Subject: Driverless baggage vehicle for hall and apron

Hello,

We run the baggage service at a mid-sized airport and are short of drivers. We need an enclosed, battery-electric, driverless vehicle that takes bags from a station belt, disinfects them on the way and hands them to another belt, with no staff. We would take 60 a year.

A load is twelve medium cases, about 650 x 450 x 250 mm, of up to 32 kg each. Single bags go up to 700 x 600 x 250 mm. The vehicle must refuse bigger ones itself. It should fill up within 10 minutes. Our belts are 830 mm above the floor and lay bags flat, either way round. Under the belt's end the space is free up to 700 mm.

It may be 3.5 m long, 2.1 m high and 2.1 m wide running straight. At corners we have 2.5 m. Our hoist limits the empty mass to 1,300 kg.

It should do at least 12 km/h, never more than the site limit of 15, climb 5 % ramps laden, and work six hours between charges, driving about half the time. It stands outdoors in rain and sun.

People walk in the same lanes. It must stop within 5 m from full speed, also downhill, and have hand stops at both ends. Bags must stay dry and be disinfected on all sides. Nothing harmful may reach anyone nearby. We must be able to tow a vehicle with a dead battery. The wearing parts of the bag handling should come out without stripping the body.

We can pay €85,000 per vehicle and €60,000 once for tooling.

Regards,
Head of Baggage Operations

The designer's answer:

**What one trip asks**

1. **Loads.** Twelve bags of 32 kg are 384 kg; I design for 400. My budget is 1,000 kg empty, but the groups add up to about 1,135 kg, so I calculate with 1,535 kg laden. A 5 % ramp then pulls 750 N, and rolling at an assumed 2 % takes 300 N. Ten minutes leave 50 s a bag.

**Twelve bags behind one mouth**

2. **Four belt lanes, two abreast and two high.** With their 650 mm across, three cases take 1,350 mm of a 1,810 mm lane; one across and two lengthwise take 1,750. Two lanes of six need 2,700 mm plus 1,250 mm of nose and transfer, 3.95 m in all. Three lanes abreast are 3 x 716 = 2,148 mm before any wall. Both break the envelope.

3. **A platform that lifts 450 mm and slides 385 mm either way** serves all lanes from one mouth. Separate mouths would need four station belts.
   - Lift: one 1.27 N m servo turns two screws of 10 mm lead through 3:1 belts: 2π x 3.8 / 0.01 x 0.9 ≈ 2.1 kN, rated 2.0. The whole lift group with a bag weighs 122 kg, or 1.2 kN. A single post would take 1.2 kN x 0.75 m = 0.9 kN m on two carriages 70 mm apart, 13 kN each; so there is a post at both ends.
   - Slide: 350 N from a 0.64 N m servo on its own screw. About 60 kg at 1 m/s² needs 60 N plus drag.
   - Two gate bars ride on the lift. At half height they stand across all four lanes and hold the bags under braking.

4. **The hatch is the bridge.** The station belt ends 310 mm ahead of the front axle and the platform belt starts 215 mm behind it. The hatch hinges at its foot and carries eight driven rollers; three more stand behind the hinge. A telescopic conveyor would be a second mechanism beside a door that must open anyway. Wings narrow the way from 940 to 720 mm and straighten skewed bags. The hatch's weight asks about 500 N of the 900 N actuator. A 32 kg bag on the last roller would add 314 x 0.29 / 0.05 = 1.8 kN, so the open hatch rests by two pins in slots of the frame's ribs.

5. **Drum motors inside the belts' rollers.** Only 54 mm lie between the lanes and 18 mm beside them, too little for a motor. A drum pulls 16 / 0.042 = 380 N; three bags at friction 0.3 need 283 N.

**Disinfecting dry, and keeping the light in**

6. **Ultraviolet light, not spray,** because bags must stay dry. Two lamps hang over each lane, and a light bar in the transfer gap treats the undersides: 2.5 W over 67 cm at 7.5 cm/s gives 5 mJ/cm². Polycarbonate panes stop this light, and they weigh half as much as glass of the same thickness. Lamps burn only with hatch and doors shut.

**Driving among people**

7. **A bought rear axle with one 4 kW motor.** Wheel motors would add inverters and cost. Rated 450 N m gives 1,430 N at the 315 mm tyre, against 1,050 N on the ramp. Power limits the speed there to about 12 km/h.

8. **Steered front wheels on double wishbones.** I estimate 4 kN at the rack to turn both on the spot near full lock, still to be tested; the actuator gives 5 kN. Springs carry 3.4 kN each in front and 5.7 kN at the rear.

9. **Four discs fed by an accumulator,** which brakes when its electric release drops. 330 N m a wheel gives about 0.3 g with rolling drag. Four scanners, a nose pad, a tail edge and four buttons trip it.

**A body for 60 a year**

10. **Welded S355 box tube.** The whole sprung mass, 12.1 kN spread over the 2.14 m wheelbase, bends each 40 x 80 x 3 rail with 1.6 kN m: 120 MPa at rest, a third of yield. Shocks from the road and the welds' fatigue still have to be worked out. The cage for lanes and roof is bolted on.

11. **Flat and simply bent skins mostly in aluminium sheet, dished ones in vacuum-formed ASA.** An injection mould for the 1.9 m roof would alone pass the tooling budget; forming needs one single-sided tool. Against steel, the roof's end moves 0.96 m x 78e-6 x 40 K = 3 mm, so it sits on 4 mm elastic adhesive.

**Making**

- Frame, cage, suspension arms: sawn tube and laser-cut plate, welded, then powder coated. The lift's feet are faced after welding, so that the posts stand true.
- Lift posts and slide bars: 6061 flat bar with milled rail seats.
- Conveyors: laser-cut, bent sheet; turned idlers.
- Hatch frame: stainless steel, because bags scuff it.
- Seals and sill mat: extruded EPDM. Panes: cut PC, the front and rear ones bent hot.
- Bought: axle, rack, brakes, wheels, dampers, drum motors, guides, screws, battery, sensors, controls.

**Putting it together**

1. Floors, entry rollers, hatch, steering, suspension and rear axle go on the coated frame.
2. Lift, cross slide, platform and gate follow.
3. Each conveyor is built aside; its belt slides on before the second cheek.
4. Lanes and lamps go into the cage, and the cage onto the frame.
5. Control box, battery drawer, wheels and undertray come next, then the skin; the screwed tail closes it.
6. The lift beam and the platform are fed through energy chains. The front wheels' hoses and sensor leads follow the upper wishbones, with a free loop at each kingpin.

For service, lanes and lamps slide out through the tail door, and the battery comes out sideways behind a screwed panel.

**Check against the brief**

- Twelve bags of 32 kg: the weight is met, 942 N on a lane rated 1,000 N. The room is missed when more than eight of the twelve lie lengthwise, as three such cases in a lane need 1,950 mm. The lanes, and the tail with them, must grow by at least 200 mm, 140 for the cases and 60 for the gaps between them, which makes the vehicle 3,332 mm long; the rear springs must be recalculated for the added load behind their axle.
- Largest bag: met lengthwise, as 780 x 680 x 280 mm passes. Laid crosswise its 700 mm has only 12 mm to spare between the platform's guides; to be tested. Thicker cases, which are common, are turned back: the price of a low mouth under the pane.
- Refusing bigger bags: not shown yet. Reversing rollers turn them back, but the gauge reads only height and length, and lets in up to 780 x 680 x 280 mm. It must read the width too and be set to 700 x 600 x 250 mm, then be tested.
- Filling time: about 41 s a bag, 8 minutes; to be tested. The hatch must shut before the lift moves, which costs 10 s a bag, and raising each one past the lights for its ends, 450 mm up and down at 150 mm/s, costs up to 6 s.
- Station: the room under the belt is met, as the nose stays below 640 mm there. The deck is at 830 mm when laden, but the springs lift the empty vehicle's mouth by about 10 mm; taking the first bags over that step is to be tested. So is unloading, for which belts and rollers run backwards.
- Size: met on the straight; 3,132 long as drawn and 3,332 with the longer lanes, 1,866 wide, 1,906 high laden and about 1,920 empty. At full lock the front wheels stick out to about 2.15 m, but the body sweeps from 2.2 to 4.7 m off the turning centre. That is slightly over the 2.5 m, so in the lanes the driving software must keep the turning centre at least 5 m from the middle of the rear axle. The body then sweeps from 4.07 to 6.41 m, which is 2.34 m and leaves 80 mm on either side; whether the site's corners leave room for that wider turn is to be checked there.
- Empty mass: about 1,135 kg by estimate, before the longer lanes and added light bars; over my budget but under 1,300; to be weighed.
- Speed: 12 km/h is met, as 300 N x 3.33 m/s = 1.0 kW of the 4 kW on the level. The axle's 126 rpm x 2π x 0.315 m = 15.0 km/h is the site limit itself, so the inverter must be set lower, to leave room for overshoot downhill.
- Ramp: met, at about 12 km/h.
- Six hours: 9.6 kWh allows 1.6 kW from a new pack emptied wholly; I estimate 1.1 kW, without the added light bars. What reserve and ageing leave is to be worked out. To be tested.
- Stopping: 4.4 m down a 5 % ramp with 0.2 s reaction; to be tested.
- Hand stops: met, two at each end.
- Disinfected on all sides: missed. Tops and undersides are lit; the flanks get only stray light. Upright UV-C bars on both sides of the transfer gap must light the flanks as a bag passes, and level ones ahead of and behind the lift its ends as it is raised; their dose and their room, above all beside the guides, have to be worked out. The tops' dose is missing too, and the buyer must be asked which dose counts as disinfected.
- No harm nearby: panes, lapped joints and interlocks; leakage to be measured.
- Rain and sun: to be tested.
- Towing: to be tested; a cable handle frees the discs, a lever the parking brake, and an eye screws in at each end, but nothing uncouples the steering's worm gear, so the front wheels may not follow the tow bar. They must ride on a towing dolly that turns under them and comes with the vehicles; it isn't drawn yet, and its fit under the low nose, and under wheels that stopped at full lock, has to be tried.
- Wearing parts: met for lanes and lamps. The platform's conveyor has to follow through the place of a lower lane; this, and changing the rollers at the mouth, are to be tried.
- Price and tooling: not costed, which must be done before release. The bought axle, laser-cut sheet, stock tube and single-sided forming tools serve them.

The model that follows still has the shorter lanes and tail, and lacks the light bars for the bags' flanks and ends, the gauging of their width, and the towing dolly. Room, light, the refusal of bigger bags, towing and the missing costing each hold up its release.

design.py (build123d, millimetres) builds the pieces and their assembly, and ends with product, the parts list, where each made piece names the folder of its shop programs. Its other words: bodies: what moves as one, the first standing still; joins: how the copies of a body hold; joints: a tree, each at 0 in the pose drawn; stops: copies that meet at the end of a range; loops: pins that close a linkage; couples: gears, screws, belts and cables; rolls: how it runs on the floor; springs: their two ends; cables: drawn only; order: each copy with the way it comes from, and how far; show: about six seconds of the product at work; along: threaded on before the wire is fixed; bends: pressed aside as the other moves; carries: the load of its use; yearly: how many are made in a year; spec: the ratings, loads, sizes and flows of such a product; drives: what moves each axis; tools: tool points with their payload. Part 1 of 6:

FILE: design.py
"""Driverless airport baggage transport vehicle. x across, y toward the rear from the front axle, z up."""
import math
from contextlib import contextmanager
from functools import cache
from itertools import groupby

from build123d import *


SIDES = (1, -1)  # left, right


def grid(du, dv, u=0, v=0):
    return [(u + a * du / 2, v + b * dv / 2) for a in SIDES for b in SIDES]


def circle_of(pcd, count, start=0):
    return [(pcd / 2 * math.cos(a), pcd / 2 * math.sin(a)) for a in (math.radians(start + 360 * k / count) for k in range(count))]


# ---- Wheels
TYRE_R, TYRE_W, RIM_R, RIM_W = 315, 150, 265, 140  # a solid rubber band on a steel wheel: it gives 4 under the 4.6 kN of a laden rear wheel
WHEELBASE, WHEEL_X = 2140, 838
BUMP, DROOP = 35, 65  # wheel travel
DISC_X, DISC_R, DISC_DRAFT, DISC_RISE, DISC_WALL = 912, 295, 4, 15, 2.8  # smaller, so that its edge stays 12 off the ground under that load
DISC_SCREW_PCD, CONE_SEAT_D = 380, (13, 18.8)  # the wheel nuts have 60 degree seats
DISC_SCREWS = circle_of(DISC_SCREW_PCD, 4)
STAR_R, SCALLOP_R, SCALLOP_AT, TRIM_T, RING_W, WHEEL_TURN = 272, 140, 290, 6, 16, 5

# ---- Body
BODY_X, LINER_X, LINER_T = 840, 805, 3
RIM_X = LINER_X + LINER_T  # the side frames are bonded here
SIDE_DEPTH, SIDE_EDGE = BODY_X - RIM_X, 10
FLARE_FOOT, FLARE_X, FLARE_RIM_R, FLARE_R, FLARE_BLEND = SIDE_DEPTH - 2, 930, 303, 40, 6
SKIN, SKIRT = 3.2, 10  # wall of the formed panels; how far their tools run on under the rim
NOSE_Y, TAIL_Y = -342, 2700
FOOT_Z, SHOULDER_Z, WAIST_Z, WAIST_Y = 110, 590, 1252, (385, 2150)
SLANT = (WAIST_Z - SHOULDER_Z) / (WAIST_Y[0] - NOSE_Y)
SLANT_DEG = math.degrees(math.atan(SLANT))
REAR_FOOT = (2505, 600)
WINDOW_Z, BELT_Z, STRIP_Z = 1095, 772, 565
ARCH_R = {"front": 340, "rear": 333}  # room for steering and bump
SEAM = ((1105, WINDOW_Z), (960, WAIST_Z))
GAP, BOND = 4, 0.1  # between panels; the glue line under trims, and between panels
BED, FASCIA_BED = 4, 6  # the beads of elastic polyurethane between plastic and metal, on which the panels grow in the sun
THIN_BED = 2  # the same under lenses and corner legs, which are short
LINER_LAP = 20  # the liners run on so far behind the edges of panes and tail door, and shade their gaps
FRONT_PAN = [(-341, -90, 20), (455, -90, 20), (440, STRIP_Z, 100), (400, BELT_Z, 60), (480, 915, 200), (655, WINDOW_Z, 120), (1230, WINDOW_Z, 20), (1230, WAIST_Z, 20),
             (WAIST_Y[0], WAIST_Z, 25), (NOSE_Y, SHOULDER_Z, 25), (-357, 330, 900)]
REAR_PAN = [(1765, -90, 20), (2530, -90, 20), (*REAR_FOOT, 120), (WAIST_Y[1], WAIST_Z, 25), (840, WAIST_Z, 20), (840, WINDOW_Z, 20), (1870, WINDOW_Z, 40), (1955, 865, 40),
            (1872, BELT_Z, 40), (1832, STRIP_Z, 100), (1765, 380, 100)]
FRONT_FLARE = [(-332, -60), (438, -60), (424, 562), (384, 775), (-120, 775), (-328, 585)]
REAR_FLARE = [(1780, -60), (2505, -60), (2488, 590), (2355, 835), (1985, 835), (1890, 755), (1848, 560), (1780, 378)]
PANEL_T, PANEL_DEPTH, PANEL_LEAN, PANEL_H = 2, 30, 40, BELT_Z - STRIP_Z - 8
DIVIDER_Y, DIVIDER_W, PANEL_L = 1136, 150, 616
SERVICE_X, SERVICE_T, SERVICE_Z = 813, 3, (335, 562)
SERVICE_Y = (620, 1700)
SERVICE_HOLE_Z = (400, 510)
RUB_RAIL_Y, RUB_RAIL_H = (460, 1700), 56
SKIRT_Y, SKIRT_Z = (460, 1758), (205, 362)
DOOR_T, DOOR_Z, DOOR_OPENINGS = 2, (845, 1080), ((640, 855), (945, 1675))  # the back of the recess unscrews, to reach the lift and the lower lane
DOOR_SCREWS = [(615, 950)] + [(y, z) for y in (920, 1740) for z in (880, 1050)]
FLANK_STOP, SILL_STOP, BUTTON_HOLE = (300, 980), (765, 75), 22.5  # 22 mm stop buttons at the loading end: on the right flank, and behind the left cheek

# ---- Glazing and roof
GLASS_X, GLASS_T, GLASS_Y, GLASS_Z = 822, 5, -60, (1118, 1576)
FRONT_R, REAR_R = 190, 160  # corners in plan
PILLAR_Y, PILLAR_W, PILLAR_JOINT = (790, 555), 62, 5  # its front edge at the waist and at the roof; a sealed joint lies on either side
ROOF_Z, ROOF_SEAM_Y, ROOF_JOINT, ROOF_R = 1578, 770, 8, 35  # the roof is formed in two sections, with a sealed joint between them
ROOF_KNEE, ROOF_TOP, ROOF_FALL = 1632, 1712, (10, 46)  # knee and top sink so much toward the tail
ROOF_DRAFT, ROOF_LIP = {"front": 3, "rear": 2.5}, 1.3  # the lip leans in so far, and its rim stands so far outside the panes' inner face
ROOF_X = GLASS_X - GLASS_T + ROOF_LIP + SKIN
BEVEL_FRONT, BEVEL_REAR, BEVEL_STEP_Y = 62, 92, (610, 700)
TURRET_Y, TURRET_D, TURRET_H, TURRET_PCD, LIDAR_PCD = 350, (152, 136), 66, 116, 70
O_RING_D, CORD, REBATE = (140, 124), 3, 2.3  # under and over the turret's base

# ---- Nose
MASK_T = 2
BAND_DROP, BAND_L = 3, 126
LENS_X, LENS_L, LENS_W, LENS_T, LENS_RIM = 535, 430, 66, 5, 12
FASCIA_X, FASCIA_Z, FASCIA_RISE = 735, (114, 582), 42
INSERT_W, INSERT_Z, INSERT_T = 1010, (246, 366), 10  # the black insert is a contact pad
SCAN_Z, SCAN_SLOT = 150, (1040, 30)  # the scanners look through open air, 50 under the top of a lying person
SILL_Z, SILL_T, SILL_Y = 765, 15, (-5, 27)  # the rear edges of the mat, and of the beam between the ribs
TUB_Y, TUB_X, TUB_R, TUB_END_Y = 10, 785, 280, 205
TUB_Z = (SILL_Z - SILL_T, 777, 1045, 1099, GLASS_Z[0])  # foot, chine, cove, lip, top
TUB_LIP_X, TUB_LIP_R = 803, 190
TUB_CHINE, TUB_COVE, TUB_LIP = 50, 60, 16  # radii in side view
HATCH_X, HINGE_D, HINGE_Z = 504, 25, 804
HINGE_Y, HINGE_GAP = TUB_Y + HINGE_D / 2, 1  # the skin runs flush into the bar, and the apron keeps this gap to it at every angle

LEAD_HOLE, MARKER_AT, SIDE_LEAD, EDGE_LEAD_X = 5, (0, INSERT_Z[0] + 7), (740, SERVICE_Z[1] - 6), 600  # behind the lights and the contact edge
NOSE_LEADS, GROMMET_HOLE = [MARKER_AT, (60, 300)], 8  # of the marker and the contact pad; where a lead passes bare sheet

# ---- Tail: a fixed cover carries all that is wired; the door above it comes off with the rear pane, and lanes and lamps slide out
COVER_T, COVER_IN, COVER_Z, TAIL_SPLIT_Z = 2, GLASS_T + BED, (170, GLASS_Z[0] + 25), 720  # the pane laps over the door, on a bead
COVER_X, COVER_Y = GLASS_X - COVER_IN, TAIL_Y - COVER_IN
TAIL_LAMP_X, TAIL_LAMP_Z, SOCKET_X = 400, 620, 110
STOP_X, STOP_Z = 520, 680
RELEASE_X, RELEASE_Z = 330, 385  # the brakes' release handle, beside the towing socket

# ---- Frame and cage (box tubes: width, height, wall)
RAIL, BEAM, SQUARE, LIGHT, ARM, LEG = (40, 80, 3), (40, 60, 3), (40, 40, 3), (40, 40, 2), (60, 100, 4), (30, 30, 2.5)
TUBE_R, HALF = 4, 20  # corner radius; half the width of the 40 mm tubes
RAIL_X, RAIL_Z, FRAME_TOP = 400, 420, 560  # the rails' middle and underside; the top of the outriggers
BEAM_Z = FRAME_TOP - BEAM[1] / 2
BUMPER_Y, BUMPER_L = (NOSE_Y + MASK_T + HALF, COVER_Y - COVER_T - HALF), 1120
LIFT_BEAM_Y, PORTAL_Y, CROSS_L = (400, 620), (880, 1700, 2520), 1200
SUB_Y, SUB_Z = 145, 190  # front subframe
TOW_BAR, TOW_X = 30, RAIL_X + HALF + 15  # sockets for a screw-in M16 towing eye, reached through the scanner slot and a hole in the rear cover
TOW_Z = (SUB_Z - HALF - TOW_BAR / 2, RAIL_Z - TOW_BAR / 2)
CORNER_T, CORNER_TOP, CORNER_ARM_T, CORNER_ROOT_X = 5, 530, 6, 480  # a post behind each front corner, on an arm from each bumper tube
CORNER_X = RIM_X - THIN_BED - CORNER_T
SCANNER_REACH, SCANNER_PLATE_T, SOUNDER_X = 40, 6, 150  # the scanner hangs so far behind the bumper's middle
SIDE_SCANNER = (758, 800, 238)  # one on each flank looks out under the skirt, from an arm on the front battery beam
SCANNER_ARM_T, SCANNER_PAD_X, SCANNER_PAD_Z = 4, (520, 580), 215  # the arm unscrews, to let the control box out
STRUT_Z = 258  # where the middle of a 45 degree strut meets the rear battery hanger
TOWER_X = {"front": 545, "rear": 560}
TAB_T, TAB_EYE = 5, 28  # clevis tabs: thickness, and the hole's height
POST_X, FOOT_T, FOOT_W, FOOT_HOLE_X = LINER_X - BED - HALF, 10, 52, (700, 735)
HOOP_IN = GLASS_T + BED + HALF  # from the panes' outside to the hoops' middle
HOOP_X, HOOP_Y, HOOP_Z, HOOP_SEAM_Y = GLASS_X - HOOP_IN, GLASS_Y + HOOP_IN, 1582, 1600
GLAZING_Y, GLAZING_L, GLAZING_H, GLAZING_W, GLAZING_T = 1290, 1740, 32, 38, 2  # the rail behind the panes' lower edge
HANGER_T, RIB_X, RIB_T = SERVICE_X - LINER_X, 494, 6
HOUSING_Z, THIN = 702, 1.5
FLOOR_X, FLOOR_LIP, BULKHEAD_Z, FLOOR_GLAND = LINER_X - 2, 25, 725, (-332, 30)  # the hold's floor lies on the outriggers
HOUSING_X = {"front": RIB_X + RIB_T, "rear": TOWER_X["rear"] + HALF + THIN}  # their inner edges
BELT_COVER_X = (460, 760)  # its screws
STAY_Y, STAY_L = -35, 160  # under each end of the sill
BOW_TOP, PURLIN_T, PURLIN_W, TURRET_PLATE_T = HOOP_Z + 3 * HALF, 2, 26, 4
FRONT_PURLIN_X, REAR_PURLIN_X = (85, 560), (-430, 0, 430)
NOSE_SCREW_X, NOSE_SCREW_Z = 300, (SUB_Z, RAIL_Z + RAIL[1] / 2)
TRAY_SCREW_X, TRAY_SCREW_Y = 300, (SUB_Y + 2 * HALF, PORTAL_Y[0] - 2 * HALF)
TAPPED_PAD_T, DEEP_PAD_T, TAIL_HOLE, TAIL_PAD_X = 10, 14, 11, BUMPER_L / 2 - HALF  # the holes leave room to grow in the sun
COVER_SCREW_Z, TAIL_SIDE_SCREW_Z = (SUB_Z + 2 * HALF, RAIL_Z + RAIL[1] + HALF), {"cover": (660,), "door": (790, 1080)}
PANE_SCREW_X, PANE_SIDE_SCREW = (-TAIL_PAD_X, 0, TAIL_PAD_X), (2300, HOOP_Z - 2 * HALF)
SMALL_TUBE, HEADER_L, HEADER_Z = (30, 30, 2), 1250, (1137, 1127, TAIL_SPLIT_Z - 1)  # stiffens the front pane's lower edge, and the upper ones of tail door and cover

# ---- Suspension, steering and brakes
KINGPIN_X, PIVOT_X, BALL_Z = 805, RAIL_X + HALF + TAB_EYE, 125  # the ball joints lie so far over and under the axle
WISHBONE_L = KINGPIN_X - PIVOT_X
EYE, EYE_REACH, BUSH_D, SLEEVE_D, SLEEVE_L = 36, 38, 28, 18, 40
CUP_R, CUP_W, CUP_H, BALL_JOINT_D, LEG_END_Y = 28, 70, 34, 40, 17
LEG_RUN = (WISHBONE_L - EYE_REACH - CUP_R, SUB_Y - LEG_END_Y)
LEG_L, LEG_DEG = math.hypot(*LEG_RUN), math.degrees(math.atan2(LEG_RUN[1], LEG_RUN[0]))
WEB_X, WEB_T, LUG_T, STUD_RISE, NUT_ROOM = 825, 15, 12, 27, 16
LUG_Z = BALL_Z - STUD_RISE - LUG_T / 2
TAPER_D, TAPER = 14, 1 / 10  # the ball studs' seats, at their wide end
HUB_X, HUB_FACE_X, HUB_HOLES, STUD_PCD = WEB_X + WEB_T, 880, grid(80, 80), 100
CALIPER_HOLES = [(-85, 55), (-85, -55)]
TIE_X, TIE_Y, TIE_Z, TIE_RISE, ARM_T, RACK_TRAVEL = 775, 90, 325, 22, 15, 49
RACK_Z, RACK_FEET_X, TIE_END_L = TIE_Z - TIE_RISE - ARM_T / 2, 150, 50
TIE_ROD_L = WISHBONE_L - TIE_END_L
SEAT_X, SEAT_T, DAMPER_GAP = 690, 8, 24
SEAT_Y = -12  # the front coil-overs stand ahead of the axle, clear of the tie rods at full lock
DAMPER_LOW = {"front": (SEAT_X, SUB_Z + LEG[1] / 2 + SEAT_T + TAB_EYE)}  # (x, z) in front, (y, z) at the rear
DAMPER_TOP = {"front": (TOWER_X["front"], FRAME_TOP - TAB_EYE)}
DAMPER_L, DAMPER_TRAVEL = math.dist(DAMPER_LOW["front"], DAMPER_TOP["front"]), (-23, 43)
SPRING_COILS, SPRING_L, SPRING_FREE, SPRING_AT = 8, 200, 249, 88  # still seated at full droop
SPRING = {"front": (84, 12), "rear": (88, 14)}  # outside and wire: 3.4 and 5.7 kN, which carry the rated load at the height drawn
BATTERY_BEAM_Y, BATTERY_BEAM_Z = (PORTAL_Y[0], 1550), SUB_Z + HALF
SWING_X, SWING_Y, SWING_Z = TOWER_X["rear"], BATTERY_BEAM_Y[1] + HALF + TAB_EYE, 230
SADDLE, SADDLE_T, SADDLE_HOLES, ARM_CAP_T = (110, 120), 10, grid(84, 90), 8
SWING_L = WHEELBASE + SADDLE[1] / 2 - SWING_Y - EYE_REACH - ARM_CAP_T  # the arms take the body's roll and the rear side force: 37 MPa at the saddle in a laden turn of 0.3 g
DAMPER_LOW["rear"] = (WHEELBASE - 100, SWING_Z + HALF + TAB_EYE)
DAMPER_TOP["rear"] = (DAMPER_LOW["rear"][0] - math.sqrt(DAMPER_L ** 2 - (FRAME_TOP - TAB_EYE - DAMPER_LOW["rear"][1]) ** 2), FRAME_TOP - TAB_EYE)
MOTOR_OFFSET, BRAKE_FEET_X, DUMP_VALVE_X = 200, 60, 225

# ---- Conveyors
DECK_Z, LIFT, SHIFT = 830, 450, 385  # top of the lower belts; working strokes of lift and cross slide
TRIP, OVERRUN = 2.5, 5  # beyond them the limit switches trip, and the buffers touch
ROLLER_R, ROLLER_X, BELT_X, BELT_T = 40, 340, 335, 2
AXIS_Z, CHEEK_X, CHEEK_T, CHEEK_Z = DECK_Z - ROLLER_R - BELT_T, 356, 2, (-50, 100)
PLATFORM_Y, LANE_Y = 525, 1755
DRUM_AT = {"platform": 1, "lane": -1}  # the drums face each other, so that every belt is taken up away from the gate's path
CENTRES = {"platform": 536, "lane": 1726}
BED_T, BED_H, BED_GAP, BED_HOLE_Z = 2.5, 50, 46, 15
BED_HOLES = {"platform": (-130, 130), "lane": (-750, -250, 250, 750)}
MOUNT_X, MOUNT_HOLES = 342, {"platform": (-130, 130), "lane": (PORTAL_Y[2] - LANE_Y,)}  # a lane is screwed at the rear only
HOOK_NECK, HOOK_HEAD, HOOK_SLOT = (9.6, 2.4), (18, 3), (337, 348, 48)  # in front its feet slide under two mushroom nuts; the slot's sides and length
BED_RIB_L, BED_RIBS = 2 * (CHEEK_X - 2 * BED_T - 1), {"platform": (0,), "lane": (-400, 0, 400)}
JACK_L, JACK_T, JACK_AT, JACK_HOLES = 28, 12, 30, [(0, -12), (0, 12)]  # the block that a jack screw bears on, so far from the idler
JACK_X, LEAD_X, STOP_HOLE = 348, 344, (20, 70)
IDLER_WALL, CAP_L, CAP_RIM, SHAFT_D, SEAT_D, SPIGOT_D = 3, 20, 2, 20, 15.01, 13.8
SQUARE_END, SLOT_W, SHOULDER_X, DRUM_END = 14, 14.2, 348, CHEEK_X + 1  # of a drum's or roller's shaft, whose squares start at its shoulders and end 1 short of their washers
BEARING_X = ROLLER_X - CAP_L + 2
CROSSBAR_Z = [AXIS_Z + CHEEK_Z[0] - HALF + level * LIFT for level in (0, 1)]
LAMP_Y, LAMP_L, LAMP_HOLE_X, REFLECTOR_L = (1290, 2110), 620, 250, 1700
LEAD_IN_L, LEAD_IN_DEG, LEAD_IN_Z = 50, 20, 47  # the front ends of the platform's guides are bent outward, above this height
UV_BAR, UV_BAR_AT, STOP_EYE_Y = (12, 14), (314.5, 27), 310  # from the platform's middle: the lamp in the gap to the lanes, 8 under the bags, and the eye that stops a bag

# ---- Lift and cross slide
SCREW_X, SCREW_Y, LEAD, NUT_D, NUT_HOLES = 770, 490, 10, 36, circle_of(47, 4, 45)
LIFT_POST_X, LIFT_POST_Y, LIFT_POST, LIFT_POST_L = 773, 560, (30, 60), 610
LIFT_FOOT_Z = FRAME_TOP + FOOT_T
LIFT_TOP_Z, TOP_T = LIFT_FOOT_Z + LIFT_POST_L, 12
POST_HOLES, POST_HOLE_D = [(LIFT_POST_X + LIFT_POST[0] / 2, LIFT_POST_Y + s * 15) for s in SIDES], 12.5  # wide, to set the second post by the beam
SUPPORT_HOLES = circle_of(50, 4, 45)
GUIDE_H, GUIDE_PITCH, RAIL_SEAT, CARRIAGE_L, CARRIAGE_HOLES, CARRIAGE_THREAD = 28, 60, 9.7, 62, grid(26, 26), 5  # size 15 profile rail
LIFT_RAIL_L, SLIDE_RAIL_L, LIFT_CARRIAGE_Z = 606, 1140, (612, 682)
RAIL_W, DATUM_H = 15, 2  # each rail lies on a milled seat, against a shoulder so high
END_X, END_T = LIFT_POST_X - GUIDE_H, 10  # outer face of the beam's end plates
BASE_T, BASE_W, SLIDE_CARRIAGES = 8, 310, grid(300, 200)
BASE_Z = AXIS_Z + CHEEK_Z[0] - BASE_T
BAR, BAR_Y, BAR_TOP = (25, 50), (PLATFORM_Y - 100, PLATFORM_Y + 100), BASE_Z - GUIDE_H
BAR_END_Z = (BAR_TOP - 37, BAR_TOP - 13)
BLOCK, BLOCK_Z, BLOCK_HOLES = (50, 70, 45), 655, grid(54, 24)
LOW_BUFFER, LOW_SWITCH, TOP_BUFFER, TOP_SWITCH = (737, 571), (740, 549), (768, 515), (790, 514)
BASE_NOTCH_X, SWITCH_LEAD, SENSING, LOW_BUFFER_H = 300, (795, 440), 6, 10  # the slide's switches see the bottom of a notch in the platform's base
SLIDE_BUFFER_X, SLIDE_SWITCH_X = SLIDE_CARRIAGES[0][0] + CARRIAGE_L / 2 + SHIFT + OVERRUN + 10, BASE_NOTCH_X + SHIFT + TRIP
LOBE_Z, BLOCK_TOP = LIFT_FOOT_Z + LOW_BUFFER_H + OVERRUN, BLOCK_Z + BLOCK[2]  # what meets the lift's buffers and switches
LIFT_BELT_Z, SERVO_HOLES, MOTOR_PLATE_T = (514, 534), circle_of(70, 4, 45), 8
PULLEY_D = {teeth: 5 * teeth / math.pi - 1.14 for teeth in (16, 48)}  # HTD 5M, over the teeth
TIMING_W, TIMING_T = 15, 2.2
TENSION_X, TENSION_Y, TENSION_R, TENSION_SLOT = 700, SCREW_Y + 10, 20, 30  # the slot takes up 1714 to 1728 of belt
SWITCH_Z = (LOBE_Z - TRIP - SENSING, BLOCK_TOP + LIFT + TRIP + SENSING)
SLIDE_Z, SLIDE_END_X, SLIDE_MOTOR_X, YOKE_H = BAR_TOP - BAR[1] / 2, 470, -546, 70  # the cross slide's screw lies between three yokes
YOKES = {"Support yoke": -SLIDE_END_X - TOP_T, "Motor yoke": SLIDE_MOTOR_X, "Bearing yoke": SLIDE_END_X}
YOKE_HOLE_Z, FLOATING_D = (-9, 9), 22  # H7 seat, in which a 6900 bearing floats
GATE_Y, GATE_Z, GATE_T = 825, (680, 1150), 6  # two bars on the lift beam, under and over the bag's way; at half lift they close all four lanes for the drive
GATE_X, GATE_SCREW_Y = END_X + TAPPED_PAD_T, (670, 780)
CHAIN, CHAIN_END_L, CHAIN_HOLES, CHAIN_LEAD = (15, 36), 30, [(-8, 0), (8, 0)], 9.5  # energy chains: height and width; their leads lie so far off the middle
TROUGH_X, TROUGH_Z, TROUGH_T, TROUGH_SCREW_X, SLIDE_CHAIN_Y = (-85, 455), 612, 2, 420, 696
CHAIN_R, CHAIN_TAB, LIFT_CHAIN_X = (BASE_Z - TROUGH_Z - CHAIN[0]) / 2, (42, 50, 6), -782

# ---- Hatch drive
LEVER_X, LEVER_T, LEVER_R, LEVER_DEG, HATCH_OPEN = 400, 8, 70, -45, 90  # open, it stays 25 over the sill
LEVER_TIP = (LEVER_R * math.cos(math.radians(LEVER_DEG)), LEVER_R * math.sin(math.radians(LEVER_DEG)))
HINGE_X, HATCH_H, HATCH_EDGE_V = RIB_X - 2, 304, 14  # from the hinge of the shut hatch, u counts to the rear and v up: the frame's top, and the skin's lower edge
HATCH_DECK, HATCH_FRONT = DECK_Z - HINGE_Z, SKIN + BED - HINGE_D / 2  # u of the rollers' tops, and of the face on which the skin is bonded
BRIDGE_R, BRIDGE_X, BRIDGE_SHAFT_D, BRIDGE_SQUARE, KEY_T = 16, 384, 16, 10, 4  # driven rollers on the hatch, with gaps of 5; their square ends sit in two key strips
BRIDGE = [(HATCH_DECK - BRIDGE_R, 31 + k * (2 * BRIDGE_R + 5)) for k in range(8)]
KEY_X = LEVER_X - LEVER_T / 2 - KEY_T
HATCH_RAIL_U, HATCH_RAIL_X, HATCH_LEAD = -9, 490, (22, -4)  # the rail's face under the last roller; where the hatch's leads run along the hinge
WING_U, WING_H, FUNNEL = HATCH_DECK + 2, 32, ((364, 30), (474, HATCH_H))  # two wings over the rollers' ends narrow the way from 940 to 720
STAY_R, STAY_DEG, STAY_T, STAY_SLOT = 45, -55, 10, 15  # open, the hatch rests by two pins on the ends of slots in the ribs
STAY_PIN = (STAY_R * math.cos(math.radians(STAY_DEG)), STAY_R * math.sin(math.radians(STAY_DEG)))
ACTUATOR_FOOT = (75, RAIL_Z + RAIL[1] + TAB_EYE)
ACTUATOR_L = math.dist(ACTUATOR_FOOT, (HINGE_Y + LEVER_TIP[0], HINGE_Z + LEVER_TIP[1]))
ACTUATOR_STROKE = round(math.dist(ACTUATOR_FOOT, (HINGE_Y + LEVER_TIP[0], HINGE_Z - LEVER_TIP[1])) - ACTUATOR_L, 2)
ENTRY_R, ENTRY_Y, ENTRY_CHEEK_T = 25, (64.5, 119.5, 174.5), 10  # driven rollers between the hatch and the platform, with gaps of 5, and 4.5 to the hinge bar
ENTRY_Z, THRESHOLD_BEAM_Y, THRESHOLD_BEAM_Z = DECK_Z - ENTRY_R, 130, 750
ENTRY_SCREWS = grid(2 * SHOULDER_X + ENTRY_CHEEK_T, 18)
MOUTH_Y, MOUTH_Z, MOUTH_HOLES, TAG_X = 50, 898, [(-11, 0), (11, 0)], -464  # on the ribs' fingers, and the hatch's safety switch

# ---- Battery and control box
BATTERY, BATTERY_X, BATTERY_Y = (900, 608, 235), 50, sum(BATTERY_BEAM_Y) / 2
LEDGE, LEDGE_L, LEDGE_Z, DRAWER_T = (40, 4), 920, 164, 2
DRAWER_Z = LEDGE_Z + LEDGE[1]
BATTERY_HOLES, LOCK_HOLES = grid(700, 440), [(410, s * 292) for s in SIDES]
BOX, BOX_T, BOX_Y, BOX_Z, PAD_T, MOUNT_H, MOUNT_Z = (1100, 224, 130), 2, 1040, 373, 8, 20, (290, 390)
BOX_X = RAIL_X + HALF + PAD_T + MOUNT_H
BOX_MOUNTS = [(BOX_Y - y, z - BOX_Z) for y in BATTERY_BEAM_Y for z in MOUNT_Z]
UNITS = {"Converter 24 V": ((-385, 50), (140, 80, 45)), "Converter 12 V": ((-385, -50), (140, 80, 45)), "Servo drive": ((-255, 0), (84, 180, 60)),  # where in the box, and size
         "Navigation computer": ((-155, 0), (84, 180, 70)), "Handling PLC": ((-42, 50), (110, 80, 70)), "Safety controller": ((-42, -50), (110, 80, 70)),
         "Main contactor": ((80, 70), (60, 60, 70)), "Branch fuses": ((80, 10), (60, 40, 35)), "Main fuse": ((80, -60), (60, 80, 35))}
EAR_T, SINK_U, SINK_W, SINK_BASE, SINK_H, FIN_T, FIN_PITCH = 3, (-475, 135), 192, 5, 20, 2, 10  # the units are screwed through the back wall onto a heat sink in the open air
INVERTER, INVERTER_AT, INVERTER_HOLES, INVERTER_PLATE_T = (200, 150), (265, 335), grid(184, 134), 6  # outside, on the rear battery beam
BOARD, BOARD_AT, BOARD_HOLES, STANDOFF_L = (120, 80, 1.6), (400, 0), grid(110, 70) + [(0, 35), (0, -35)], 10
BOARD_PLUGS = {"supply": (38, -32), "actuator": (27, 32), "CAN": (-38, -32), "left light": (-16, -32), "right light": (16, -32), "close enable": (-20, 32)}
GLANDS = [(v, w) for w in (35, 90) for v in (-55, 0, 55)]  # in both end walls
GASKET_T, LID_GAP = 6, 4  # free, and squeezed
LID_Z = BOX[2] + LID_GAP + BOX_T
LID_H, LID_PLAY, LID_HOLES = (27, 66), 0.3, [(v, BOX[2] - 10) for v in (-60, 60)]
SCANNER_HOLE_X, UNIT_HOLE_X, JUNCTION = 25, (-30, 30), (160, 28)
UNIT_HOLES = [(x, 0) for x in UNIT_HOLE_X]
DOOR_SWITCH_POSTS = [(1, PORTAL_Y[1]), (-1, PORTAL_Y[1]), (1, PORTAL_Y[2])]  # side and y of the cage posts whose front faces carry the switches of the side doors and the tail door
DOOR_SWITCH_Z, DOOR_SWITCH_L, DOOR_TAG_AT = 960, 80, 20  # each door's tag lies so far before the post
HOOP_UNITS = {"Docking camera": (0, -1), "Tag reader": (250, -1), "Navigation receiver": (-250, 1), "Junction box": (-450, 1)}  # x; under or over the hoop

EX, EY, EZ = Vector(1, 0, 0), Vector(0, 1, 0), Vector(0, 0, 1)
CUT, KEEP = Mode.SUBTRACT, Mode.INTERSECT
CLEAR = {3: 3.4, 4: 4.5, 5: 5.5, 6: 6.6, 8: 9, 10: 11, 12: 12.5}  # clearance holes
ACCESS = {4: 9, 5: 10.5, 6: 12, 8: 15, 10: 18}  # holes that pass a cap screw's head
CLINCH_HOLE, TAPPING_HOLE, WASHER_T = 6.4, 4, 2  # for an M5 clinch nut; for a 4.8 tapping screw in steel
PITCH = {3: 0.5, 4: 0.7, 5: 0.8, 6: 1, 8: 1.25, 10: 1.5, 12: 1.75, 16: 2}
TAP_DRILL = {3: 2.5, 4: 3.3, 5: 4.2, 6: 5, 8: 6.8, 10: 8.5, 12: 10.2, 16: 14}


# ======== Sketching and feature helpers

def legs(points, k):
    """Unit vectors into and out of corner k, and the angle by which the line turns left there."""
    a, b, c = (Vector(*points[(k + i) % len(points)][:2]) for i in (-1, 0, 1))
    into, out = (b - a).normalized(), (c - b).normalized()
    return into, out, math.atan2(into.cross(out).Z, into.dot(out))


def outline(points):
    """The face within corners (u, v) or (u, v, radius)."""
    corners = []
    for k, p in enumerate(points):
        into, out, turn = legs(points, k)
        at, r = Vector(*p[:2]), p[2] if len(p) > 2 else 0
        run = r * math.tan(abs(turn) / 2)
        middle = at + (out - into).normalized() * (r / math.cos(turn / 2) - r) if run else None
        corners.append((at - into * run, middle, at + out * run))
    edges = []
    for (start, middle, end), after in zip(corners, corners[1:] + corners[:1]):
        if middle:
            edges.append(Edge.make_three_point_arc(start, middle, end))
        if (after[0] - end).length > 1e-6:
            edges.append(Edge.make_line(end, after[0]))
    return Face(Wire(edges))


def inset(points, d, closed=True):
    """The corners of a line that runs d to the left of this one."""
    moved = []
    for k, p in enumerate(points):
        into, out, turn = legs(points, k)
        if not closed and k in (0, len(points) - 1):
            into, out, turn = (out, out, 0) if k == 0 else (into, into, 0)
        at = Vector(*p[:2]) + EZ.cross(into + out).normalized() * (d / math.cos(turn / 2))
        moved.append((at.X, at.Y, max(p[2] - d * math.copysign(1, turn), 0) if len(p) > 2 and p[2] else 0))
    return moved


def folded(path, t, r):
    """The section of a sheet that lies to the left of path, bent at inside radius r or at the corner's own."""
    bent = [(*p[:2], (p[2] if len(p) > 2 and p[2] else r) + t * (legs(path, k)[2] > 0)) if 0 < k < len(path) - 1 else p for k, p in enumerate(path)]
    return bent + inset(bent, t, closed=False)[::-1]


def rectangle(u0, u1, v0, v1, r=0):
    return [(u0, v0, r), (u1, v0, r), (u1, v1, r), (u0, v1, r)]


def oblong(length, width, u=0, v=0):
    return rectangle(u - length / 2, u + length / 2, v - width / 2, v + width / 2, min(length, width) / 2)


def slab(points, low, high, plane=Plane.XY, mode=Mode.ADD):
    extrude(plane.offset(low) * outline(points), high - low, dir=plane.z_dir, mode=mode)


def block(x0, x1, y0, y1, z0, z1, r=0, mode=Mode.ADD):
    slab(rectangle(x0, x1, y0, y1, r), z0, z1, mode=mode)


def rods(d, spots, low, high, plane=Plane.XY, mode=Mode.ADD):
    add([Solid.make_cylinder(d / 2, high - low, Plane(plane.from_local_coords((u, v, low)), z_dir=plane.z_dir)) for u, v in spots], mode=mode)


def holes(d, spots, low=-3000, high=3000, plane=Plane.XY):
    rods(d, spots, low, high, plane, CUT)


def access_holes(d, spots, side, plane=Plane.XY):
    """For screws that bear inside a box tube, on its wall toward side; they go in through the other wall."""
    holes(CLEAR[d], spots, *sorted((0, side * 50)), plane)
    holes(ACCESS[d], spots, *sorted((0, -side * 50)), plane)


def tapped(d, spots, face, depth, plane=Plane.XY):
    """Blind threads from face, as deep as depth (negative: against the plane's normal), with the tap drill's run-on."""
    holes(d, spots, *sorted((face, face + depth)), plane)
    holes(TAP_DRILL[d], spots, *sorted((face, face + depth + math.copysign(3 * PITCH[d], depth))), plane)


def square_hole(u, v):
    """For the end of a drum's or roller's shaft."""
    block(u - SLOT_W / 2, u + SLOT_W / 2, v - SLOT_W / 2, v + SLOT_W / 2, -50, 50, mode=CUT)


def turned(points, mode=Mode.ADD):
    """Revolves corners (radius, z) about z."""
    revolve(Plane.XZ * outline(points), Axis.Z, mode=mode)


def lofted(sections, mode=Mode.ADD):
    add(Solid.make_loft([s.outer_wire() if isinstance(s, Face) else s for s in sections], ruled=True), mode=mode)


def rings(part, low, high):
    """The edges that run round a loft between two heights."""
    return [e for e in part.edges() if low < e.center().Z < high and abs((e @ 1 - e @ 0).Z) < e.length / 10]


def flange(a, b, height, t, r):
    """Bends a flange up from the edge a to b of a plate that lies on z = 0, to the left of that edge."""
    way = Vector(*b) - Vector(*a)
    slab(folded([(-1, 0), (r + t, 0), (r + t, height)], t, r), -way.length, 0, Plane((*a, 0), x_dir=way.cross(EZ), z_dir=-way))


def tray(length, width, height, t, r):
    corners = [p[:2] for p in rectangle(-length / 2 + r + t, length / 2 - r - t, -width / 2 + r + t, width / 2 - r - t)]
    slab(corners, 0, t)
    for a, b in zip(corners, corners[1:] + corners[:1]):
        flange(a, b, height, t, r)


def tube(section, length, start=0, end=0):
    """Box tube (width along y, height along z, wall), centred along x; its ends mitred in plan by start and end degrees."""
    w, h, wall = section
    slab(rectangle(-w / 2, w / 2, -h / 2, h / 2, TUBE_R), -length / 2 - w, length / 2 + w, Plane.YZ)
    slab(rectangle(-w / 2 + wall, w / 2 - wall, -h / 2 + wall, h / 2 - wall, max(TUBE_R - wall, 0)), -length, length, Plane.YZ, CUT)
    a, b = (w * math.tan(math.radians(m)) for m in (start, end))
    slab([(-length / 2 - a, -w), (length / 2 - b, -w), (length / 2 + b, w), (-length / 2 + a, w)], -h, h, mode=KEEP)


def slant_y(z):
    """The slanting front edge of the side frames at height z."""
    return NOSE_Y + (z - SHOULDER_Z) / SLANT


def rake_y(z):
    """Their rear edge at height z."""
    return WAIST_Y[1] + (WAIST_Z - z) * (REAR_FOOT[0] - WAIST_Y[1]) / (WAIST_Z - REAR_FOOT[1])


def on_slant(run, drop=0):
    """(y, z) at run along the slant from the shoulder, and drop under it."""
    a = math.radians(SLANT_DEG)
    return NOSE_Y + run * math.cos(a) + drop * math.sin(a), SHOULDER_Z + run * math.sin(a) - drop * math.cos(a)


def pillar_y(z):
    return PILLAR_Y[0] + (PILLAR_Y[1] - PILLAR_Y[0]) * (z - WAIST_Z) / (GLASS_Z[1] - WAIST_Z)


# ======== Skin. A *_form(wall) is the solid under a formed panel's outside (wall 0) or inside, which is its tool.

def flare_form(end, wall):
    """Facets that rise from the side frame to a circle round the wheel."""
    hub, sunk, lower = Vector(0 if end == "front" else WHEELBASE, TYRE_R), 0.65 * wall, 0.75 * wall
    foot = [Vector(*p[:2]) for p in inset(FRONT_FLARE if end == "front" else REAR_FLARE, sunk)]
    rim = lambda p: hub + (p - hub).normalized() * (FLARE_RIM_R - sunk)
    facets = [[(a, rim(a)), ((a + b) / 2, rim(rim(a) + rim(b) - hub)), (b, rim(b))] for a, b in zip(foot, foot[1:] + foot[:1])]
    section = lambda share: Wire([Edge.make_spline([low + (high - low) * share for low, high in facet], parameters=[0, 0.5, 1]) for facet in facets])
    with BuildPart() as form:
        add(Solid.make_loft([Pos(0, 0, FLARE_FOOT + (FLARE_X - RIM_X - FLARE_FOOT) * share - lower) * section(share) for share in (0, 0.3, 0.6, 0.9)]))
        fillet([e for e in form.edges() if e.bounding_box().size.Z > 1], FLARE_R - wall)
    return form.part


def side_form(end, wall):
    """A side frame with its flare: x along the vehicle, y up, z out from the bonded rim."""
    top, deep = SIDE_DEPTH - wall, SKIRT if wall else 0
    with BuildPart() as form:
        lofted([Pos(0, 0, z) * outline(inset(FRONT_PAN if end == "front" else REAR_PAN, wall + z / 20)) for z in (-deep, top)])
        fillet(rings(form.part, 1, top + 1), SIDE_EDGE - wall)
        add(flare_form(end, wall))
        fillet([e for e in form.edges(Select.NEW) if abs(e.center().Z - top) < 0.1], FLARE_BLEND + wall)
    return form.part


def arch(end):
    return oblong(2 * ARCH_R[end], 2 * ARCH_R[end] + BUMP + DROOP, 0 if end == "front" else WHEELBASE, TYRE_R + (BUMP - DROOP) / 2)


def seam_line(end):
    """The cut along the seam between the two side frames, with the scrap on its left."""
    (y0, z0), (y1, z1) = SEAM
    line = [(y0 - (y1 - y0) / 5, z0 - (z1 - z0) / 5), (y1 + (y1 - y0) / 5, z1 + (z1 - z0) / 5)]
    return [p[:2] for p in inset(line[::-1] if end == "front" else line, -GAP / 2, closed=False)]


@cache
def side_frame(end):
    a, b = seam_line(end)
    way = 500 if end == "front" else -500
    with BuildPart() as frame:
        add(side_form(end, 0))
        add(side_form(end, SKIN), mode=CUT)
        slab(arch(end), -1, 200, mode=CUT)
        slab([a, b, (b[0] + way, b[1]), (a[0] + way, a[1])], -1, 200, mode=CUT)
        block(-500, 2800, -200, FOOT_Z, -1, 200, mode=CUT)
    return frame.part


def mirrored(piece):
    with BuildPart() as other:
        add(piece)
        mirror(about=Plane.YZ, mode=Mode.REPLACE)
    return other.part


def make_left_front_side_frame():
    return side_frame("front")


def make_right_front_side_frame():
    with BuildPart() as frame:
        add(side_frame("front"))
        holes(BUTTON_HOLE, [FLANK_STOP])
        mirror(about=Plane.YZ, mode=Mode.REPLACE)
    return frame.part


def make_left_rear_side_frame():
    return side_frame("rear")


def make_right_rear_side_frame():
    return mirrored(side_frame("rear"))


def make_side_liner():
    """Closes the side frames from within, and is the back of their recess."""
    with BuildPart() as liner:
        lap_z = GLASS_Z[0] + 1
        slab([(slant_y(612), 612), (330, 612), (330, STRIP_Z + 8), (rake_y(612), STRIP_Z + 8), (rake_y(612), 612), (rake_y(TAIL_SPLIT_Z) + LINER_LAP, TAIL_SPLIT_Z),
              (WAIST_Y[1] + LINER_LAP, WAIST_Z, 10), (WAIST_Y[0] - LINER_LAP, WAIST_Z, 10), (slant_y(lap_z) - LINER_LAP, lap_z, 4), (slant_y(lap_z), lap_z)], 0, LINER_T)
        for end in ARCH_R:
            slab(arch(end), 0, LINER_T, mode=CUT)
        for front, rear in DOOR_OPENINGS:
            block(front, rear, *DOOR_Z, 0, LINER_T, 20, CUT)
        holes(TAIL_HOLE, DOOR_SCREWS)
        holes(46, [FLANK_STOP])
    return liner.part


def make_side_door():
    """Fills the recess over the rub rail."""
    foot = BELT_Z + 3 + RUB_RAIL_H
    with BuildPart() as door:
        slab(inset([(435, foot, 8), (1925, foot, 8), REAR_PAN[7], REAR_PAN[6], FRONT_PAN[5], FRONT_PAN[4]], GAP), 0, DOOR_T)
        holes(CLEAR[8], DOOR_SCREWS)
    return door.part


def side_panel():
    """The silver panel between a flare and the divider, face down; x from the divider."""
    h, bend = PANEL_H, 2 * PANEL_T
    with BuildPart() as panel:
        corners = [(bend, -h / 2 + bend), (PANEL_L, -h / 2 + bend), (PANEL_L + PANEL_LEAN - 4, h / 2 - bend), (bend, h / 2 - bend)]
        slab(corners, 0, PANEL_T)
        for k in (0, 2, 3):
            flange(corners[k], corners[(k + 1) % 4], PANEL_DEPTH - BED, PANEL_T, PANEL_T)
    return panel.part


def make_side_panel_a():
    return side_panel()


def make_side_panel_b():
    return mirrored(side_panel())


def make_divider():
    with BuildPart() as divider:
        block(-DIVIDER_W / 2 + 1, DIVIDER_W / 2 - 1, SERVICE_Z[1] + 2, BELT_Z, 0, SERVICE_T, 4)
    return divider.part


def make_service_panel():
    """The dark side inset; the battery leaves behind one, the control box opens behind the other."""
    low, high = SERVICE_Z
    with BuildPart() as panel:
        slab([(450, low, 5), (1760, low, 5), (1760, 381), (1826, high, 5), (445, high, 5)], 0, SERVICE_T)
        holes(CLEAR[6], [(y, z) for y in SERVICE_Y for z in SERVICE_HOLE_Z])
        holes(LEAD_HOLE, [SIDE_LEAD])
    return panel.part


def make_skirt():
    """x along the vehicle, y out from the service panel's face, z up."""
    low, high = SKIRT_Z
    with BuildPart() as skirt:
        slab(folded([(-34, low), (18, low + 62), (18, high - 62), (PANEL_T, high - 30), (PANEL_T, high)], PANEL_T, 4), -(SKIRT_Y[1] - SKIRT_Y[0]) / 2, (SKIRT_Y[1] - SKIRT_Y[0]) / 2, Plane.YZ)
    return skirt.part


RUB_RAIL_SECTION = [(0, 0), (20, 0), (23, 2), (24, 5), (24, RUB_RAIL_H - 12), (22, RUB_RAIL_H - 5), (16, RUB_RAIL_H), (0, RUB_RAIL_H)]
SEAL_SECTION = [(0, 0), (10, 0), (10, 6), (5, 28), (0, 28)]
SEAL_Y = {"front": (WAIST_Y[0] + 14, PILLAR_Y[0] - 24), "rear": (PILLAR_Y[0] + PILLAR_W + 4, 1950)}
SLANT_SEAL_RUN = [(z - SHOULDER_Z) / math.sin(math.radians(SLANT_DEG)) for z in (GLASS_Z[0], WAIST_Z)]  # its ends along the slant
STRIP_SECTION = rectangle(0, 20, 0, 12)
PANE_SEAL_SECTION = [(-9, -3), (GAP + 15, -3), (GAP + 15, 0), (GAP + 0.8, 0), (GAP + 0.8, GLASS_T), (0, GLASS_T), (0, 0), (-9, 0)]
PANE_SEAL_Z = (WAIST_Z + 2, HOOP_Z - HALF + 0.5)


def profile(section, length):
    with BuildPart() as bar:
        slab(section, -length / 2, length / 2, Plane.YZ)
    return bar.part


def make_rub_rail():
    return profile(RUB_RAIL_SECTION, RUB_RAIL_Y[1] - RUB_RAIL_Y[0])


def make_front_waist_seal():
    return profile(SEAL_SECTION, SEAL_Y["front"][1] - SEAL_Y["front"][0])


def make_rear_waist_seal():
    return profile(SEAL_SECTION, SEAL_Y["rear"][1] - SEAL_Y["rear"][0])


def make_slant_seal():
    """Carries the waist seal on down the side frame's slanting edge."""
    return profile(SEAL_SECTION, SLANT_SEAL_RUN[1] - SLANT_SEAL_RUN[0])


def make_pane_seal():
    """Bonded to a side pane's rear edge. The rear pane slides over its lip, and squeezes its web by a sixth."""
    return profile(PANE_SEAL_SECTION, PANE_SEAL_Z[1] - PANE_SEAL_Z[0])


def make_side_light():
    return profile(STRIP_SECTION, 1360)


def wrap(t, radius, depth, side_view, x=GLASS_X):
    """A sheet round one end of the body: its outside at y = 0, the sides running back to depth, cut to side_view (y, z)."""
    slab(folded([(-x, depth), (-x, 0), (x, 0), (x, depth)], t, radius - t), 0, ROOF_Z)
    slab(side_view, -BODY_X, BODY_X, Plane.YZ, KEEP)


def make_front_pane():
    low, high = GLASS_Z
    sill = WAIST_Z + 2
    view = [(GLASS_Y - 1, low), (slant_y(low) - GAP, low), (slant_y(sill) - GAP, sill), (pillar_y(sill) - PILLAR_JOINT, sill), (pillar_y(high) - PILLAR_JOINT, high), (GLASS_Y - 1, high)]
    with BuildPart() as pane:
        wrap(GLASS_T, FRONT_R, 900, [(y - GLASS_Y, z) for y, z in view])
    return pane.part


def make_side_pane():
    low, high = WAIST_Z + 2, GLASS_Z[1]
    with BuildPart() as pane:
        slab([(pillar_y(low) + PILLAR_W + PILLAR_JOINT, low), (WAIST_Y[1], low), (WAIST_Y[1], high), (pillar_y(high) + PILLAR_W + PILLAR_JOINT, high)], 0, GLASS_T)
    return pane.part


def make_rear_pane():
    low, high = GLASS_Z
    view = [(TAIL_Y + 1, low), (rake_y(low) + GAP, low), (WAIST_Y[1] + GAP, WAIST_Z), (WAIST_Y[1] + GAP, high), (TAIL_Y + 1, high)]
    with BuildPart() as pane:
        wrap(GLASS_T, REAR_R, 700, [(TAIL_Y - y, z) for y, z in view])
        holes(TAIL_HOLE, [(x, PANE_SIDE_SCREW[1]) for x in PANE_SCREW_X], -10, 10, Plane.XZ)
        holes(TAIL_HOLE, [(TAIL_Y - PANE_SIDE_SCREW[0], PANE_SIDE_SCREW[1])], plane=Plane.YZ)
    return pane.part


def along_pillar(front, rear, low=WAIST_Z + 2, high=GLASS_Z[1]):
    """A band between two distances from the pillar's front edge, in side view."""
    return [(pillar_y(low) + front, low), (pillar_y(low) + rear, low), (pillar_y(high) + rear, high), (pillar_y(high) + front, high)]


def make_pillar_trim():
    with BuildPart() as trim:
        slab(along_pillar(0, PILLAR_W), 0, 8)
    return trim.part


def make_left_pillar_joint():
    """Sealant on either side of the trim, on a rubber strip that laps behind both panes."""
    lap, strip = 20, 2
    with BuildPart() as seal:
        slab(along_pillar(-lap, PILLAR_W + lap, WAIST_Z + GLAZING_H - 2, HOOP_Z - HALF + 1), -strip, 0)
        for front in (-PILLAR_JOINT, PILLAR_W):
            slab(along_pillar(front, front + PILLAR_JOINT), 0, GLASS_T)
    return seal.part


def make_right_pillar_joint():
    return mirrored(make_left_pillar_joint())


def eased(section):
    """A section of the front roof, with the step of the bevel at the pillar drawn as an S."""
    bend = lambda a, b: Edge.make_bezier(a, (a.X, (a.Y + b.Y) / 2), (b.X, (a.Y + b.Y) / 2), b)
    return Face(Wire([bend(e @ 0, e @ 1) if BEVEL_STEP_Y[0] < e.center().Y < BEVEL_STEP_Y[1] else e for e in section.outer_wire().edges()]))

def roof_form(end, wall):
    """A roof section, its rim on z = 0; each runs on past the seam."""
    x, deep, bevel = ROOF_X, SKIRT if wall else 0, BEVEL_FRONT if end == "front" else BEVEL_REAR
    lean = math.atan2(bevel, ROOF_TOP - ROOF_KNEE - (ROOF_FALL[1] - ROOF_FALL[0]) / 2 * (end == "rear"))
    grow, knee, top = x - GLASS_X, ROOF_KNEE - ROOF_Z - wall * math.tan(lean / 2), ROOF_TOP - ROOF_Z - wall
    if end == "front":
        (y0, y1), past, falls = BEVEL_STEP_Y, ROOF_SEAM_Y + 230, (0, 0)
        plan = lambda s: [(x, GLASS_Y - grow, FRONT_R + grow), (x, y0), (x - s, y1), (x - s, past, 110), (s - x, past, 110), (s - x, y1), (-x, y0), (-x, GLASS_Y - grow, FRONT_R + grow)]
        rims, crown = plan(0), plan(BEVEL_REAR - BEVEL_FRONT)
    else:
        past, falls = ROOF_SEAM_Y - 230, ROOF_FALL
        rims = crown = [(x, past, 110), (x, TAIL_Y + grow, REAR_R + grow), (-x, TAIL_Y + grow, REAR_R + grow), (-x, past, 110)]
    level = lambda z, fall: Plane((0, ROOF_SEAM_Y, z), x_dir=EX, z_dir=(0, fall / (TAIL_Y - ROOF_SEAM_Y), 1)).location * Pos(0, -ROOF_SEAM_Y)
    sections = [(Pos(0, 0, -deep), outline(inset(rims, wall - ROOF_DRAFT[end] * deep / (ROOF_KNEE - ROOF_Z)))), (level(knee, falls[0]), outline(inset(rims, wall + ROOF_DRAFT[end]))),
                (level(top, falls[1]), outline(inset(crown, bevel + wall * math.tan(math.pi / 4 - lean / 2))))]
    with BuildPart() as form:
        lofted([place * (eased(face) if end == "front" else face) for place, face in sections])
        fillet(rings(form.part, 10, 200), ROOF_R - wall)
    return form.part


def make_front_roof():
    with BuildPart() as roof:
        add(roof_form("front", 0))
        add(roof_form("front", SKIN), mode=CUT)
        block(-900, 900, ROOF_SEAM_Y - ROOF_JOINT / 2, 1200, -1, 200, mode=CUT)
        holes(CLEAR[6], [(x, TURRET_Y + y) for x, y in circle_of(TURRET_PCD, 4, 45)])
        holes(20, [(0, TURRET_Y)])
    return roof.part


def make_rear_roof():
    with BuildPart() as roof:
        add(roof_form("rear", 0))
        add(roof_form("rear", SKIN), mode=CUT)
        block(-900, 900, 300, ROOF_SEAM_Y + ROOF_JOINT / 2, -1, 200, mode=CUT)
    return roof.part


def make_roof_joint():
    """Sealant between the two roofs, on a rubber strip that laps under both."""
    half = [(ROOF_X, 0), (ROOF_X - ROOF_DRAFT["front"], ROOF_KNEE - ROOF_Z), (ROOF_X - BEVEL_REAR, ROOF_TOP - ROOF_Z)]
    section, lap, strip = half + [(-x, z) for x, z in half[::-1]], 25, 2
    with BuildPart() as seal:
        slab(folded(inset(section, SKIN, closed=False), strip, ROOF_R - SKIN - strip), -lap, lap, Plane.XZ)
        block(-BODY_X, BODY_X, -lap, lap, -1, HOOP_Z + HALF - ROOF_Z, mode=CUT)
        slab(folded(section, SKIN, ROOF_R - SKIN), -ROOF_JOINT / 2, ROOF_JOINT / 2, Plane.XZ)
    return seal.part


TURRET_OUTSIDE = [(O_RING_D[0] / 2, 0), (O_RING_D[0] / 2, REBATE), (TURRET_D[0] / 2, REBATE), (TURRET_D[0] / 2, 13),  # a short round band to grip
                  (TURRET_D[1] / 2, TURRET_H - REBATE), (O_RING_D[1] / 2, TURRET_H - REBATE), (O_RING_D[1] / 2, TURRET_H)]
TURRET_INSIDE = [(46, 0), (46, TURRET_H - 8), (20, TURRET_H - 8), (20, TURRET_H)]


def make_turret_base():
    with BuildPart() as base:
        turned(TURRET_OUTSIDE + TURRET_INSIDE[::-1])
        tapped(6, circle_of(TURRET_PCD, 4, 45), 0, 14)
        holes(CLEAR[5], circle_of(LIDAR_PCD, 4))
    return base.part


def o_ring(bore):
    with BuildPart() as seal:
        Torus((bore + CORD) / 2, CORD / 2)
    return seal.part


def make_turret_o_ring():
    return o_ring(O_RING_D[0])


def make_lidar_o_ring():
    return o_ring(O_RING_D[1])


def make_lidar():
    with BuildPart() as lidar:
        turned([(0, 0), (66, 0), (66, 3), (40, 3), (40, 64), (60, 64), (59, 74), (54, 126, 12), (0, 128)])
        holes(5, circle_of(LIDAR_PCD, 4), 0, 10)
        rods(16, [(0, 0)], -14, 0)  # M12 socket
    return lidar.part


def make_lidar_window():
    with BuildPart() as window:
        turned([(40, 3), (66, 3), (61, 64), (40, 64)])
    return window.part


BAND = Plane((0, *on_slant(0, BAND_DROP)), x_dir=EX, z_dir=(0, -SLANT, 1))  # the sloping silver band: x across, y up the slope
LENS_AT = [(s * LENS_X, BAND_L / 2 + 12) for s in SIDES]


def make_nose_mask():
    shoulder = (NOSE_Y, SHOULDER_Z - BAND_DROP / math.cos(math.radians(SLANT_DEG)), 16)
    with BuildPart() as mask:
        slab(folded([on_slant(BAND_L, BAND_DROP), shoulder, (NOSE_Y, FOOT_Z), (NOSE_Y + 30, FOOT_Z)], MASK_T, 3), 0.5 - CORNER_X, CORNER_X - 0.5, Plane.YZ)
        slab(scanner_slot(), -NOSE_Y - 5, -NOSE_Y + 5, Plane.XZ, CUT)
        holes(GROMMET_HOLE, NOSE_LEADS, plane=Plane.XZ)
        holes(CLINCH_HOLE, [(s * NOSE_SCREW_X, z) for s in SIDES for z in NOSE_SCREW_Z], plane=Plane.XZ)  # behind the fascia
        for u, v in LENS_AT:
            slab(oblong(LENS_L - 2 * LENS_RIM, LENS_W - 2 * LENS_RIM, u, v), -5, 5, BAND, CUT)
    return mask.part


def lens():
    with BuildPart() as pane:
        slab(oblong(LENS_L, LENS_W), 0, LENS_T)
    return pane.part


def make_lens_tape():
    with BuildPart() as tape:
        slab(oblong(LENS_L, LENS_W), 0, THIN_BED)
        slab(oblong(LENS_L - 2 * LENS_RIM, LENS_W - 2 * LENS_RIM), 0, THIN_BED, mode=CUT)
    return tape.part


def make_head_lamp_lens():
    return lens()


def make_tail_lamp_lens():
    return lens()


def insert_outline(margin=0):
    return inset([(-INSERT_W / 2, INSERT_Z[0], 14), (INSERT_W / 2, INSERT_Z[0], 14), (INSERT_W / 2, INSERT_Z[1], 50), (-INSERT_W / 2, INSERT_Z[1], 50)], margin)


def scanner_slot():
    w, h = SCAN_SLOT
    return rectangle(-w / 2, w / 2, SCAN_Z - h / 2, SCAN_Z + h / 2, 12)


FASCIA_RIM = [(-FASCIA_X + 15, FASCIA_Z[0], 30), (FASCIA_X - 15, FASCIA_Z[0], 30), (FASCIA_X, FASCIA_Z[1], 125), (-FASCIA_X, FASCIA_Z[1], 125)]


def fascia_form(wall):
    """x across, y up, z forward from the bonded rim."""
    rim, deep = FASCIA_RIM, SKIRT if wall else 0
    with BuildPart() as form:
        lofted([Pos(0, 0, -deep) * outline(inset(rim, 1.4 * wall - deep)), Pos(0, 0, 8 - 0.85 * wall) * outline(inset(rim, 8 + 0.55 * wall)),
                Pos(0, 0, FASCIA_RISE - wall) * outline(insert_outline(-12 + 0.1 * wall))])
        fillet(rings(form.part, 1, FASCIA_RISE + 1), 20 - wall)
    return form.part


def make_fascia():
    with BuildPart() as fascia:
        add(fascia_form(0))
        add(fascia_form(SKIN), mode=CUT)
        slab(scanner_slot(), 0, 60, mode=CUT)
        holes(LEAD_HOLE, NOSE_LEADS)
    return fascia.part


def make_contact_pad():
    with BuildPart() as pad:
        slab(insert_outline(), 0, INSERT_T)
        holes(LEAD_HOLE, [MARKER_AT])
    return pad.part


def make_marker_light():
    with BuildPart() as light:
        slab(oblong(220, 14), 0, 6)
    return light.part


def tub_plan(x=TUB_X, y=TUB_Y, r=TUB_R):
    return [(-x, y, r), (x, y, r), (x + 6, TUB_END_Y + 150), (-x - 6, TUB_END_Y + 150)]


def tub_form(wall):
    """The tub under the front pane, z up; it runs on past its trimmed edges."""
    side, lip = tub_plan(), tub_plan(TUB_LIP_X, GLASS_Y + 2, TUB_LIP_R)
    foot, chine, cove, under, top = TUB_Z
    rows = [(foot - 20 + 0.7 * wall, side, chine - foot + 20 + 0.7 * wall), (chine + 0.41 * wall, side, wall), (cove + 0.47 * wall, side, wall), (under + 0.47 * wall, lip, wall), (top + 20 - wall, lip, wall)]
    with BuildPart() as form:
        lofted([Pos(0, 0, z) * outline(inset(points, d)) for z, points, d in rows])
        for z, r in ((chine, TUB_CHINE - wall), (cove, TUB_COVE + wall), (under, TUB_LIP - wall)):
            fillet([e for e in rings(form.part, z - 2, z + 2) if e.center().Y < TUB_END_Y + 140], r)
    return form.part


@cache
def tub_shell():
    with BuildPart() as shell:
        add(tub_form(0))
        add(tub_form(SKIN), mode=CUT)
        block(-900, 900, -100, TUB_END_Y, TUB_Z[0] + BED + BOND, TUB_Z[-1] - BOND, mode=KEEP)
    return shell.part


def tub_piece(x0, x1, z0, z1):  # the tub is cut into two corners and the hatch's skin
    with BuildPart() as piece:
        add(tub_shell())
        block(x0, x1, -100, TUB_END_Y, z0, z1, mode=KEEP)
    return piece.part


def make_left_tub_corner():
    return tub_piece(HATCH_X, BODY_X, TUB_Z[0], TUB_Z[-1])


def make_right_tub_corner():
    return tub_piece(-BODY_X, -HATCH_X, TUB_Z[0], TUB_Z[-1])


def make_tub_bead():
    """Lies on the sill under a tub corner's foot."""
    outer = TUB_Z[1] - TUB_Z[0] - 2 * BED
    with BuildPart() as bead:
        slab(inset(tub_plan(), outer), -BED / 2, BED / 2)
        slab(inset(tub_plan(), outer + 14), -BED, BED, mode=CUT)
        block(HATCH_X, BODY_X, 0, TUB_END_Y, -BED, BED, mode=KEEP)
    return bead.part


def make_tub_apron():
    """Stands under the hinge bar behind its axis, where the opening skin never comes."""
    back, top = SILL_Y[1] - 1, HINGE_Z - HINGE_D / 2 - HINGE_GAP
    return profile(folded([(back - 22, TUB_Z[0]), (back, TUB_Z[0]), (back, top)], PANEL_T, PANEL_T), 2 * HATCH_X - 1)


def make_hatch_skin():
    return tub_piece(GAP - HATCH_X, HATCH_X - GAP, HINGE_Z + HATCH_EDGE_V, TUB_Z[-1] - GAP)


def make_tub_closer():
    """Shuts the gap between a tub corner and the liner; it is of their plastic, and grows with them."""
    half = (TUB_Z[-1] - TUB_Z[0] - 1) / 2
    with BuildPart() as closer:
        slab(folded([(-60, 0), (0, 0), (0, 37)], LINER_T, 2 * LINER_T), -half, half)
    return closer.part
